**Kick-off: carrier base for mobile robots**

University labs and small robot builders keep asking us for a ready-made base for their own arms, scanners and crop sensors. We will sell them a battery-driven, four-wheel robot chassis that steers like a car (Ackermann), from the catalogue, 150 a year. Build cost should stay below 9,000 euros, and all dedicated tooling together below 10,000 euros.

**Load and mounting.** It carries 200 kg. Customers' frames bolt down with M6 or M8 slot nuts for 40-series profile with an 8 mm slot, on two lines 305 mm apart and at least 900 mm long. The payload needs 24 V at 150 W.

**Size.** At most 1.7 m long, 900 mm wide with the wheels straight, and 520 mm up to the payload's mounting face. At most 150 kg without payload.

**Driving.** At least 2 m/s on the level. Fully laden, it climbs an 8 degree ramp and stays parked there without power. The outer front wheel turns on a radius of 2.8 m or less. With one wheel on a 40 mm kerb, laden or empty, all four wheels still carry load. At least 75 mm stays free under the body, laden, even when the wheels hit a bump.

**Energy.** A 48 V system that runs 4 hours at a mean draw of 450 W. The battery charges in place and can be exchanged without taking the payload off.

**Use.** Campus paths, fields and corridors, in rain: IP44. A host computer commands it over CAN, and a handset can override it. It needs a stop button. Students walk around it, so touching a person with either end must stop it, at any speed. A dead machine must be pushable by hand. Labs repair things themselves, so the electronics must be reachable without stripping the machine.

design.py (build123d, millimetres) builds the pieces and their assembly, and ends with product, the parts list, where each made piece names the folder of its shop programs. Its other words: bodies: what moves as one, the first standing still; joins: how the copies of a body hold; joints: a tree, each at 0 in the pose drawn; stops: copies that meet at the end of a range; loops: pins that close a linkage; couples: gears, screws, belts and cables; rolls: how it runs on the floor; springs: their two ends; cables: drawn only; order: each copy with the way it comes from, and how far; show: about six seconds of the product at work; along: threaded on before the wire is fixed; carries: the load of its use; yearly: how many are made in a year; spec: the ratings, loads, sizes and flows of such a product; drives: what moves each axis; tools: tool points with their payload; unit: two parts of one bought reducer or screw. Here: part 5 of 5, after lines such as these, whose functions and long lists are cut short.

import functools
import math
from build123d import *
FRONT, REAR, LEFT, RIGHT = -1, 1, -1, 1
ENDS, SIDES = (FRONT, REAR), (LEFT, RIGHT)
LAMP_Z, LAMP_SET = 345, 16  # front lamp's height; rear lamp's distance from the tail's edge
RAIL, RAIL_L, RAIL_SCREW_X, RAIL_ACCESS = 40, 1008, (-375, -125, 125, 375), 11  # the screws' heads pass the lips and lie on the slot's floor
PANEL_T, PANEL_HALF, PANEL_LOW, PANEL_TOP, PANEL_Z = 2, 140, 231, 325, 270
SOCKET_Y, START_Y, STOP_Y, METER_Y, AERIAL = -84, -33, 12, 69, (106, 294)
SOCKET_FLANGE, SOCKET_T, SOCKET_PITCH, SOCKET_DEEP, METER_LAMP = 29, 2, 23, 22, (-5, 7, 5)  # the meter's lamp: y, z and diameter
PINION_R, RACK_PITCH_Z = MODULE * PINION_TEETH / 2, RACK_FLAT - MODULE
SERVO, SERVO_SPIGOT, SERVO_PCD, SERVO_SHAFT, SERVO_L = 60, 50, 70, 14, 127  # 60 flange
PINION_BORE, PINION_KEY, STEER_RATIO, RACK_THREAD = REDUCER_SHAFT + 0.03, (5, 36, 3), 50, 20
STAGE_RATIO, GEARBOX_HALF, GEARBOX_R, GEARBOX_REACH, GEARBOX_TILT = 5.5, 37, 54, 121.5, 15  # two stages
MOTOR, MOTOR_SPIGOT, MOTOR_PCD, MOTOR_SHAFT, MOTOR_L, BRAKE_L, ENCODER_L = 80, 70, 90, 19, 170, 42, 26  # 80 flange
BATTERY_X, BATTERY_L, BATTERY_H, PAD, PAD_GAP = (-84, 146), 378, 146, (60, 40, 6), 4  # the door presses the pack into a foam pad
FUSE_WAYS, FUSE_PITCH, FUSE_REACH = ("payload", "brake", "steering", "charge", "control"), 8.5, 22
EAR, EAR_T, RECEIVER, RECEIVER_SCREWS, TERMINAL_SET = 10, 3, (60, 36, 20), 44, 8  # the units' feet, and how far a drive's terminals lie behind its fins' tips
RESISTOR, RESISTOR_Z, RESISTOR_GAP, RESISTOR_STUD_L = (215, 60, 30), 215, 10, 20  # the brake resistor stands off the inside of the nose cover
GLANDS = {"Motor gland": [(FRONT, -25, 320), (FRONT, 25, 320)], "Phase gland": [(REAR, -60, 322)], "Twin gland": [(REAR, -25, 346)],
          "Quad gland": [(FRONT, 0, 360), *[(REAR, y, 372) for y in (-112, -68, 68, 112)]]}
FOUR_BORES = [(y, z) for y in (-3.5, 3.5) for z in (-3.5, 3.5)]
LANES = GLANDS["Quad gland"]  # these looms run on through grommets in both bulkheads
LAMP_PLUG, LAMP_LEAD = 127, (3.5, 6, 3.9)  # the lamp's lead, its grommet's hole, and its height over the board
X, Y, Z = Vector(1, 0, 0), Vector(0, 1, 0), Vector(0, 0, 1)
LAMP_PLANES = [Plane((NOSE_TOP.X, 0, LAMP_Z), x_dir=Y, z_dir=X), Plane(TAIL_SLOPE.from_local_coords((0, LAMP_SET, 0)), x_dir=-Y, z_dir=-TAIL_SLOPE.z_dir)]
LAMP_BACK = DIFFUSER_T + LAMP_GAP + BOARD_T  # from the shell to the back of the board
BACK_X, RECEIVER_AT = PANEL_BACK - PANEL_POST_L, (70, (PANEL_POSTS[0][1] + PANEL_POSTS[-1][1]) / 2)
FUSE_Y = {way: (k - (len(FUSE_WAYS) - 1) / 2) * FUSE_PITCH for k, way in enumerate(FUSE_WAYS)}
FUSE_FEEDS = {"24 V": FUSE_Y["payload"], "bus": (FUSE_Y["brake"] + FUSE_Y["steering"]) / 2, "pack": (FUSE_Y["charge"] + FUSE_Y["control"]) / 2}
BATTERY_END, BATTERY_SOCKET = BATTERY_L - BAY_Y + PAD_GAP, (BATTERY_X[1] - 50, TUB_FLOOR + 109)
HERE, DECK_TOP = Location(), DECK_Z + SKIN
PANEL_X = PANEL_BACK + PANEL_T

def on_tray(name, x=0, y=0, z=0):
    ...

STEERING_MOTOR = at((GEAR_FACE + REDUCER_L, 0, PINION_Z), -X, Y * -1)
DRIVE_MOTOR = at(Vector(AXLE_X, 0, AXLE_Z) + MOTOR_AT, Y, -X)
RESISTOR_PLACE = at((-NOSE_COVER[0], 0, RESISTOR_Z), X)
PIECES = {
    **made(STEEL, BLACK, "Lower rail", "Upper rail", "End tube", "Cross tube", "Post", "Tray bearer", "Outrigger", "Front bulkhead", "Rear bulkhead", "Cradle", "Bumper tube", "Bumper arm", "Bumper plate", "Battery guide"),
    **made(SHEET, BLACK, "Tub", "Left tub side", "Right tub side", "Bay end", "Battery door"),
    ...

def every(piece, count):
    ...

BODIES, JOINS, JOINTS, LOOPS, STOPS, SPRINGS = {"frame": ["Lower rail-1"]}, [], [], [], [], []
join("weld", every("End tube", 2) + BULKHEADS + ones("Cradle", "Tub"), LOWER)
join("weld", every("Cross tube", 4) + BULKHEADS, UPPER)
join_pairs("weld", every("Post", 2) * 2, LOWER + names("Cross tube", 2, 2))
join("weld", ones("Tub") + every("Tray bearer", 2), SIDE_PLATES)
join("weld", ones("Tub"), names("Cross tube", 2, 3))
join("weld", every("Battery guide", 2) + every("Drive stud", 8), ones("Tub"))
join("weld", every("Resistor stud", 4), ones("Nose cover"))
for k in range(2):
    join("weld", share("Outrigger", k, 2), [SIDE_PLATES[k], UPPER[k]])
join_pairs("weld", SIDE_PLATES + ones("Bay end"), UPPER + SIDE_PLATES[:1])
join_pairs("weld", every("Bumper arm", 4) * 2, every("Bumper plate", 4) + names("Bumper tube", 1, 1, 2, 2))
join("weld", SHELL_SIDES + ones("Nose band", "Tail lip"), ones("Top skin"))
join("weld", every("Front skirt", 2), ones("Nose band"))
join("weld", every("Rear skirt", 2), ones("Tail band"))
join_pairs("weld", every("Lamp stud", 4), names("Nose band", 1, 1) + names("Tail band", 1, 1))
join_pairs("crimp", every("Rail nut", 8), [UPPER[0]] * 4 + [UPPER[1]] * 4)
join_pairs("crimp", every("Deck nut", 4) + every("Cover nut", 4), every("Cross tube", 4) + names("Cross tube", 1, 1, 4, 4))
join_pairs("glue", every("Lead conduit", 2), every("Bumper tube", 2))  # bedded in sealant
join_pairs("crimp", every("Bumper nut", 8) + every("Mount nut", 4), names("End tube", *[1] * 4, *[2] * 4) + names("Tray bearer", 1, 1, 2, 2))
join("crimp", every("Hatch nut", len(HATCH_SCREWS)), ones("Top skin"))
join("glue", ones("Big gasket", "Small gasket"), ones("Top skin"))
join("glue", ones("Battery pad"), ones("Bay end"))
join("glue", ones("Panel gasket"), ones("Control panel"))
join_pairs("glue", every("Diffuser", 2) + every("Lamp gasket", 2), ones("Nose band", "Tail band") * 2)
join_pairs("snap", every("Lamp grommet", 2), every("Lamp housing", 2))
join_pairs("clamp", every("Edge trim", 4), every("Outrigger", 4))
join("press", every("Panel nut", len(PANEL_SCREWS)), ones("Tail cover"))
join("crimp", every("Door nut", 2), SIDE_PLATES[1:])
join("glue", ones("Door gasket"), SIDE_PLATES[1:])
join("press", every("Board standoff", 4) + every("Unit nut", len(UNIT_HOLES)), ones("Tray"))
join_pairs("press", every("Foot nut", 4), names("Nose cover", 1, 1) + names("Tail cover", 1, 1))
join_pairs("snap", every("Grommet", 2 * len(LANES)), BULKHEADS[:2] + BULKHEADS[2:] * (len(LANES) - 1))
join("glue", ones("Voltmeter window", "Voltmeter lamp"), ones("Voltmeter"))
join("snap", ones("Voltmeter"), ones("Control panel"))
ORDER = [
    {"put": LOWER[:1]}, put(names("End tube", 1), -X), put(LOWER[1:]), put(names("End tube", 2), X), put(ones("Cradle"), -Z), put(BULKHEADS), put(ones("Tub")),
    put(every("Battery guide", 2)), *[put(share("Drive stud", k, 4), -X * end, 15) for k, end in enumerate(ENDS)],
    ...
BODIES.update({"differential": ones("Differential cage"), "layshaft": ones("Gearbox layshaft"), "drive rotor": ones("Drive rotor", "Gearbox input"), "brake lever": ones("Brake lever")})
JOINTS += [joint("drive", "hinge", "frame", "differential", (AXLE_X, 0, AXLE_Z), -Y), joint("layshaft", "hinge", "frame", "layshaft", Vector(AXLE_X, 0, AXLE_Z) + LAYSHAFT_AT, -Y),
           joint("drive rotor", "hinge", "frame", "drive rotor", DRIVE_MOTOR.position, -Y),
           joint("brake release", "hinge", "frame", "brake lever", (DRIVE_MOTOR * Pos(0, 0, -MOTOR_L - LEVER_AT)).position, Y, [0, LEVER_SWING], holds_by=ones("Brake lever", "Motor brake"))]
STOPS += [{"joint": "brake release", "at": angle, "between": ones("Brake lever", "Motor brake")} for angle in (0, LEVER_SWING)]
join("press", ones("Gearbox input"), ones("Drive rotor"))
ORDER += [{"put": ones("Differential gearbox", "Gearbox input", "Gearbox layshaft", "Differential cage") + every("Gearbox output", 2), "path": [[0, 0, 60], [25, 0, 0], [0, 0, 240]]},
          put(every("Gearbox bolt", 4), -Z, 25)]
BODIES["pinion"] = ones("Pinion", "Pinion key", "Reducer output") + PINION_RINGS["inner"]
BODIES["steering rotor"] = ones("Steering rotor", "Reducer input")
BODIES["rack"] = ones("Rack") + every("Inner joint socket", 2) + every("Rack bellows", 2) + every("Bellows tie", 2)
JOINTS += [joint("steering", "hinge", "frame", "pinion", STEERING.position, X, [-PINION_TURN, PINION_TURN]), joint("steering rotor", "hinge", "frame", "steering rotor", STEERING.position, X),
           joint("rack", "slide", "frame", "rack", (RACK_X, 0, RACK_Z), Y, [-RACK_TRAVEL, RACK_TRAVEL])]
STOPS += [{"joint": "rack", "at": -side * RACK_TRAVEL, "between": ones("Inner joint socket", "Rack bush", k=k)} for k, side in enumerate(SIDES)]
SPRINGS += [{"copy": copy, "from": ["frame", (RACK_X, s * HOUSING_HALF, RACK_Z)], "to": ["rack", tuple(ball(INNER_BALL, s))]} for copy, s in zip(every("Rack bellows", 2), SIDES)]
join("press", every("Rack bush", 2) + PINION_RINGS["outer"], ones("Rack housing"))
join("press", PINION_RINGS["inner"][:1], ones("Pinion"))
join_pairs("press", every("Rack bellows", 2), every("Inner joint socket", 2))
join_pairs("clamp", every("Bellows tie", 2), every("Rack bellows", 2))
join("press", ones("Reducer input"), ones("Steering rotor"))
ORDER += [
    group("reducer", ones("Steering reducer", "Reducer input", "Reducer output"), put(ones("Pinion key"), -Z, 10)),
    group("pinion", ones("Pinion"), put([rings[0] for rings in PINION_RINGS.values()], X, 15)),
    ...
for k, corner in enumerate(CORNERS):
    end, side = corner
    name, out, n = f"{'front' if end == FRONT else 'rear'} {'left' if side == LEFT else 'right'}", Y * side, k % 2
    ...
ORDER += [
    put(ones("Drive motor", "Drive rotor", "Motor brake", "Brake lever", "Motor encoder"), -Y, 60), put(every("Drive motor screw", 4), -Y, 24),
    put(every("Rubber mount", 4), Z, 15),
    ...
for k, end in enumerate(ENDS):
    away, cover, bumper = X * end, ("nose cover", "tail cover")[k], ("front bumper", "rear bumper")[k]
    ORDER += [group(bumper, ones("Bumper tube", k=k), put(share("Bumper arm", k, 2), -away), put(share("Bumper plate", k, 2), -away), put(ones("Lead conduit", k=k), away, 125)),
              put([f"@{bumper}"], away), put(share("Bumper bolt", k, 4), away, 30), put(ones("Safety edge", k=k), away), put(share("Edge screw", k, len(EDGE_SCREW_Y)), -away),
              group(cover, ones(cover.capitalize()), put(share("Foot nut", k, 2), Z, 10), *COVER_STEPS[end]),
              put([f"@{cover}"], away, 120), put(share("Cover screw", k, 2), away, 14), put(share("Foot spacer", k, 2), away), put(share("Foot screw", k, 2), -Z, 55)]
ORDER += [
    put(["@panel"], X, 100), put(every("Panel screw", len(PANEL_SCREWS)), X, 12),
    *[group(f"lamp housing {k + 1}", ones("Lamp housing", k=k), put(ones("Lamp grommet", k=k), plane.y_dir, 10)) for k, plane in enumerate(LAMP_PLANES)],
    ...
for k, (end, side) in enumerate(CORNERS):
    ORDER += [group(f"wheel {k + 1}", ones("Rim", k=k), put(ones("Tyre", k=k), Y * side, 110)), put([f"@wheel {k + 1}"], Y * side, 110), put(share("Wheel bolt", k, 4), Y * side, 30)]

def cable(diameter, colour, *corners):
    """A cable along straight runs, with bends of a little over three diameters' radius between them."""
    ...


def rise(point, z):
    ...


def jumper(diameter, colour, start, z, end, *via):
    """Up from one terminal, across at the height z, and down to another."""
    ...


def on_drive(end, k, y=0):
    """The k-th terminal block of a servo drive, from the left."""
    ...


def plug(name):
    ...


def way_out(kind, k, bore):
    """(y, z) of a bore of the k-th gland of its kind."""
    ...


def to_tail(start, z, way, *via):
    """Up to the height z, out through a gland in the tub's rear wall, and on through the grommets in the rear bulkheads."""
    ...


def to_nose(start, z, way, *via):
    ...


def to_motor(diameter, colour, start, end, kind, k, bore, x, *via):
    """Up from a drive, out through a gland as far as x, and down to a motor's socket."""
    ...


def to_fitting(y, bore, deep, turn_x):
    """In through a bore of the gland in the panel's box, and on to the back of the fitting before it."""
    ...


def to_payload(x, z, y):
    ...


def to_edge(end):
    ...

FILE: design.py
def to_lamp(k, back):
    """Through the grommet of a lamp's housing, to the plug on its board."""
    return [LAMP_PLANES[k].from_local_coords((LAMP_PLUG, y, LAMP_BACK + LAMP_LEAD[2])) for y in (back, 4)]


def to_resistor(side):
    end = (RESISTOR_PLACE * Pos(side * 8, RESISTOR[1] / 2 + 6, RESISTOR_GAP + RESISTOR[2] / 2)).position
    return [rise(end, 290), end]


def phase_core(colour, u, v):
    """One of the four cores that run side by side from the traction drive to its motor."""
    start, (_, y, z) = on_drive(REAR, 0), GLANDS["Phase gland"][0]
    return cable(5, colour, start + (-v, u, 0), (start.X - v, y + u, z + v), (MOTOR_PLUG.X + u, y + u, z + v), (MOTOR_PLUG.X + u, MOTOR_PLUG.Y - v, z + v), MOTOR_PLUG + (u, -v, 0))


FUSE_IN, FUSE_OUT = (on_tray("Fuse holder", s * 29, 0, 20) for s in (1, -1))
FEEDS, FUSED = ({name: on_tray("Fuse block", s * FUSE_REACH, y, 20) for name, y in spots.items()} for s, spots in ((1, FUSE_FEEDS), (-1, FUSE_Y)))
MAIN_IN, MAIN_OUT = (on_tray("Contactor", 0, s * 10, 48) for s in (1, -1))
COIL = [on_tray("Contactor", s * 24, 12, 16) for s in SIDES]
PLUS, MINUS = ([on_tray("Bus bar", x, y, 20) for x in range(-28, 29, 14)] for y in (11, -11))
VOLTS_24, VOLTS_12 = ([on_tray(name, 30, y, 34) for y in (20, 10, -10, -20, 0)] for name in ("24 V converter", "12 V converter"))  # in +, in -, out +, out -, on/off
PACK = [Vector(BATTERY_SOCKET[0] + 24, BATTERY_END + 15, BATTERY_SOCKET[1] + z) for z in (8, -8)]
NOTCH_X = BATTERY_X[1] + 11
STEER_PLUGS = [(STEERING_MOTOR * Pos(0, SERVO / 2 + 10, z - SERVO_L)).position for z in (40, 14)]
MOTOR_PLUG, BRAKE_PLUG, ENCODER_PLUG = ((DRIVE_MOTOR * Pos(0, y, -MOTOR_L + z)).position for y, z in ((MOTOR / 2 + 14, 25), (MOTOR / 2 + 10, -BRAKE_L / 2), (44, -BRAKE_L - ENCODER_L / 2)))
RECEIVER_SIDE, RECEIVER_FACE = Vector(BACK_X + RECEIVER[2] - 2, RECEIVER_AT[0] - RECEIVER[0] / 2, PANEL_Z + 3.5), Vector(BACK_X + RECEIVER[2], RECEIVER_AT[0] + 22, RECEIVER_AT[1] + 11)
FRONT_LANE, LEFT_LANE, MID_LEFT_LANE, MID_RIGHT_LANE, RIGHT_LANE = ([way_out("Quad gland", k, bore) for bore in range(4)] for k in range(len(LANES)))

# Supply rails; each fuse suits the thinnest wire behind it
#   48 V  pack (100 A) - 60 A fuse - contactor - bus bar - traction drive (40 A, 80 A peak), all in 10 mm2; to its motor four cores of 6 mm2
#   48 V  bus bar - fuse block, in 6 mm2: 20 A, in 2.5 mm2, to the steering drive (12 A, 20 A peak); 2 A, in 0.75 mm2, through the stop button to the brake's supply (0.3 A)
#   48 V  60 A fuse - fuse block, in 6 mm2: 15 A, in 2.5 mm2, to the charge inlet (58.4 V, 10 A); 10 A, in 1 mm2, to the 24 V converter (5.5 A) and the start button
#   48 V  start button - 12 V converter (2.8 A), the 24 V converter's on/off input, its own lamp and the voltmeter; all return to the bus bar
#   24 V  converter, 10 A - 7.5 A fuse, in 1 mm2, to the payload socket; nothing of the chassis hangs on it
#   12 V  converter, 10 A: controller board (0.9 A in all; 2 A fuse), which feeds the contactor's coil; the lamps have a resettable fuse of their own, edges and receiver another
#   Above 59 V on the bus, the traction drive's chopper turns braking energy into the resistor, in 2.5 mm2: 1.4 kW for a stop, and 300 W for good, which is 0.6 m/s laden down 10 degrees
# Drivers and inputs
#   drive motor, brake and encoder: traction drive; steering motor and multi-turn encoder, which keeps the steering angle without power: steering drive
#   both drives and the payload socket: the controller's CAN bus; receiver: its serial input; the inlet's third pole: its pilot input, which keeps the contactor open while charging
#   stop button: one contact lies in series with the contactor's coil and both drives' enable, the other with the brake's supply, so the brake closes whatever a drive does
#   hand release: its microswitch lies in series with the brake's coil, inside the brake; while the lever holds the brake off, the traction drive finds that circuit open and will not drive
#   safety edges: closed loops, wired through to the traction drive's limit inputs, which stop it that way without the controller; the controller only reads them.
CABLES = [
    # Pack, fuse, contactor, bus bar and drives
    cable(6.5, "red", PACK[0], (NOTCH_X, PACK[0].Y, PACK[0].Z), (NOTCH_X, 128, PACK[0].Z), (188, 128, 290), (188, 128, 394), rise(FUSE_IN, 394), FUSE_IN),
    cable(6.5, "black", PACK[1], (NOTCH_X, PACK[1].Y, PACK[1].Z), (NOTCH_X, -44, PACK[1].Z), (190, -44, 275), (190, -44, 380), rise(MINUS[4], 380), MINUS[4]),
    jumper(6.5, "red", FUSE_OUT + X * 2, 404, MAIN_IN), jumper(6.5, "red", MAIN_OUT, 404, PLUS[0]),
    jumper(6.5, "red", PLUS[4], 378, on_drive(REAR, 2, 5)), jumper(6.5, "black", MINUS[3], 378, on_drive(REAR, 2, -5)),
    jumper(5, "red", PLUS[1], 378, FEEDS["bus"]), jumper(5, "red", FUSE_OUT + (-3, 3, 0), 372, FEEDS["pack"] - X * 1.5),
    jumper(3.5, "red", FUSED["steering"], 372, on_drive(FRONT, 0, 4), (0, 10)), jumper(3.5, "black", MINUS[0], 366, on_drive(FRONT, 0, -4)),
    cable(3.5, "white", *to_nose(on_drive(REAR, 3, 4), 382, FRONT_LANE[3], (-10, 30)), *to_resistor(1)),
    cable(3.5, "white", *to_nose(on_drive(REAR, 3, -4), 382, FRONT_LANE[1], (-30, 10)), *to_resistor(-1)),
    # Charge inlet, start button, converters and voltmeter
    cable(3.5, "red", *to_tail(FUSED["charge"], 386, MID_LEFT_LANE[2], (180, -50)), *to_fitting(SOCKET_Y, 2, SOCKET_DEEP, 575)),
    cable(3.5, "black", *to_tail(MINUS[2], 378, MID_LEFT_LANE[0]), *to_fitting(SOCKET_Y, 0, SOCKET_DEEP, 575)),
    jumper(3, "red", FUSED["control"] - X * 1.5, 382, VOLTS_24[0]),
    cable(3, "red", *to_tail(FUSED["control"] + X * 1.5, 370, MID_RIGHT_LANE[3], (110, 80)), *to_fitting(START_Y, 2, 32, 575)),
    cable(3, "orange", *to_tail(VOLTS_12[0] + X * 2, 386, MID_RIGHT_LANE[1]), *to_fitting(START_Y, 1, 32, 575)),
    cable(3, "black", *to_tail(VOLTS_12[1] + X * 2, 410, RIGHT_LANE[0]), *to_fitting(START_Y, 3, 32, 550)),
    jumper(3, "orange", VOLTS_12[0] - X * 2, 386, VOLTS_24[4]), jumper(3, "black", VOLTS_12[1] - X * 2, 378, VOLTS_24[1] + X * 2), jumper(3, "black", VOLTS_24[1] - X * 2, 378, MINUS[1]),
    *[jumper(2, colour, Vector(PANEL_X - deep, START_Y, PANEL_Z + 8), 298, Vector(PANEL_X - deep, METER_Y, PANEL_Z + 14)) for colour, deep in (("red", 18), ("black", 21))],
    jumper(2.5, "red", VOLTS_12[2], 388, plug("supply") - X * 2), jumper(2.5, "black", VOLTS_12[3], 386, plug("supply") + X * 2),
    # Payload socket
    jumper(3, "red", VOLTS_24[2], 382, FEEDS["24 V"]),
    cable(3, "red", *to_tail(FUSED["payload"], 366, RIGHT_LANE[2]), *to_payload(-3, -3, 140)),
    cable(3, "black", *to_tail(VOLTS_24[3], 392, RIGHT_LANE[3], (110, 80)), *to_payload(-3, 3, 125)),
    cable(4, "purple", *to_tail(plug("host"), 400, RIGHT_LANE[1]), *to_payload(3, 0, 120)),
    # Stop button: the coil's loop, and the brake's supply out and back
    cable(4, "yellow", *to_tail(plug("stop"), 402, MID_LEFT_LANE[3]), *to_fitting(STOP_Y, 1, 38, 565)),
    cable(2.5, "red", *to_tail(FUSED["brake"], 370, MID_RIGHT_LANE[0]), (544, 22, 265), *to_fitting(STOP_Y, 0, 38, 560)),
    cable(2.5, "orange", *to_tail(on_drive(REAR, 4, 6), 340, MID_RIGHT_LANE[2]), *to_fitting(STOP_Y, 2, 38, 570)),
    # Controller
    jumper(2, "red", plug("coil") - X * 1.25, 394, COIL[0]), jumper(2, "blue", plug("coil") + X * 1.25, 390, COIL[1]),
    jumper(5, "purple", plug("traction"), 412, on_drive(REAR, 4, -6)), jumper(4, "purple", plug("steering"), 358, on_drive(FRONT, 2, 0)),
    cable(3, "grey", *to_tail(plug("pilot"), 368, MID_LEFT_LANE[1]), *to_fitting(SOCKET_Y, 3, SOCKET_DEEP, 575)),
    cable(4, "grey", *to_tail(plug("receiver"), 362, LEFT_LANE[1]), *to_fitting(STOP_Y, 3, PANEL_X - RECEIVER_SIDE.X, 535), RECEIVER_SIDE),
    cable(2, "black", RECEIVER_FACE, RECEIVER_FACE + X * 10, (PANEL_X - 21, *AERIAL), (PANEL_X - 11, *AERIAL)),
    # Lamps and safety edges
    cable(3.5, "grey", *to_nose(plug("front lamp"), 358, FRONT_LANE[2]), (-590, LAMP_PLUG, 390), *to_lamp(0, 390 - LAMP_Z)),
    cable(3.5, "grey", *to_tail(plug("rear lamp"), 358, LEFT_LANE[3]), (590, -LAMP_PLUG, 390), (640, -LAMP_PLUG, 390), *to_lamp(1, 26)),
    cable(4, "black", *to_nose(plug("front edge"), 358, FRONT_LANE[0]), *to_edge(FRONT)),
    cable(4, "black", *to_tail(plug("rear edge"), 364, LEFT_LANE[0]), *to_edge(REAR)),
    # Motors, brake and encoders
    to_motor(8, "orange", on_drive(FRONT, 3), STEER_PLUGS[0], "Motor gland", 1, 0, -230),
    to_motor(6, "green", on_drive(FRONT, 1), STEER_PLUGS[1], "Motor gland", 0, 0, -200),
    *[phase_core(colour, *bore) for colour, bore in zip(("brown", "black", "grey", "green"), FOUR_BORES)],
    to_motor(5, "black", on_drive(REAR, 1, 1), BRAKE_PLUG, "Twin gland", 0, 0, 325, (325, -195, 320)),
    to_motor(6, "black", on_drive(REAR, 1, 9), ENCODER_PLUG, "Twin gland", 0, 1, 338, (338, -215, 310)),
]

product = {
    "name": "Ackermann robot chassis",
    "yearly": 150,
    "pieces": PIECES,
    "bodies": BODIES,
    "joins": JOINS,
    "joints": JOINTS,
    "loops": LOOPS,
    "stops": STOPS,
    "springs": SPRINGS,
    "couples": [
        {"follows": "rack", "drive": "steering", "ratio": math.radians(PINION_R), "between": ["Rack-1", "Pinion-1"]},
        {"follows": "steering rotor", "drive": "steering", "ratio": STEER_RATIO, "between": ["Reducer input-1", "Reducer output-1"], "unit": True},
        {"follows": "layshaft", "drive": "drive", "ratio": -STAGE_RATIO, "between": ["Gearbox layshaft-1", "Differential cage-1"], "unit": True},
        {"follows": "drive rotor", "drive": "layshaft", "ratio": -STAGE_RATIO, "between": ["Gearbox input-1", "Gearbox layshaft-1"], "unit": True},
        {"follows": "rear left drive", "drive": "drive", "ratio": 1, "between": ["Gearbox output-1", "Differential cage-1"], "unit": True},
        {"follows": "rear right drive", "drive": "drive", "ratio": 1, "between": ["Gearbox output-2", "Differential cage-1"], "unit": True},
    ],
    # The axle has 4.8 N m x 30.25 x 0.9, and twice that at the peak; 119 rpm is 2.4 m/s. With 330 kg it needs 13 N m on the level and 122 N m on a 10 degree ramp,
    # where the brake's 240 N m holds it. The steering drive's current limit keeps the steering to its reducer's ratings.
    "drives": [
        {"joint": "steering", "by": ["Steering motor-1", "Steering rotor-1"], "rated": 36, "peak": 72, "speed": 360},
        {"joint": "drive", "by": ["Drive motor-1", "Drive rotor-1"], "rated": 130, "peak": 260, "speed": 714, "brake": True},
    ],
    "rolls": {"along": [-1, 0, 0], "driven_by": "rear left wheel",
              "wheels": [[f"{end} {side} wheel", f"Tyre-{2 * i + j + 1}"] for i, end in enumerate(("front", "rear")) for j, side in enumerate(("left", "right"))]},
    "tools": [{"on": "Payload rail-1", "at": [0, 0, DECK_TOP + RAIL], "payload_kg": 200}],
    "carries": [{"on": every("Payload rail", 2), "newtons": 1962}],
    "cables": CABLES,
    "order": ORDER,
    "show": [
        {"light": True, "seconds": 0.3},
        {"move": {"drive": 180}, "seconds": 1.4},
        {"move": {"steering": 130}, "seconds": 0.8},
        {"move": {"steering": -130}, "seconds": 1.2},
        {"move": {"steering": 0, "front left suspension": 10, "rear right suspension": 10}, "seconds": 0.7},
        {"move": {"front left suspension": 0, "rear right suspension": 0, "front right suspension": 10, "rear left suspension": 10}, "seconds": 0.7},
        {"move": {"front right suspension": 0, "rear left suspension": 0, "drive": 0}, "seconds": 1.5},
    ],
    "spec": {"size": [1534, 810, 464], "grams": 120000, "volts": 48, "watts": 450, "run_hours": 4, "ip": 44},
}
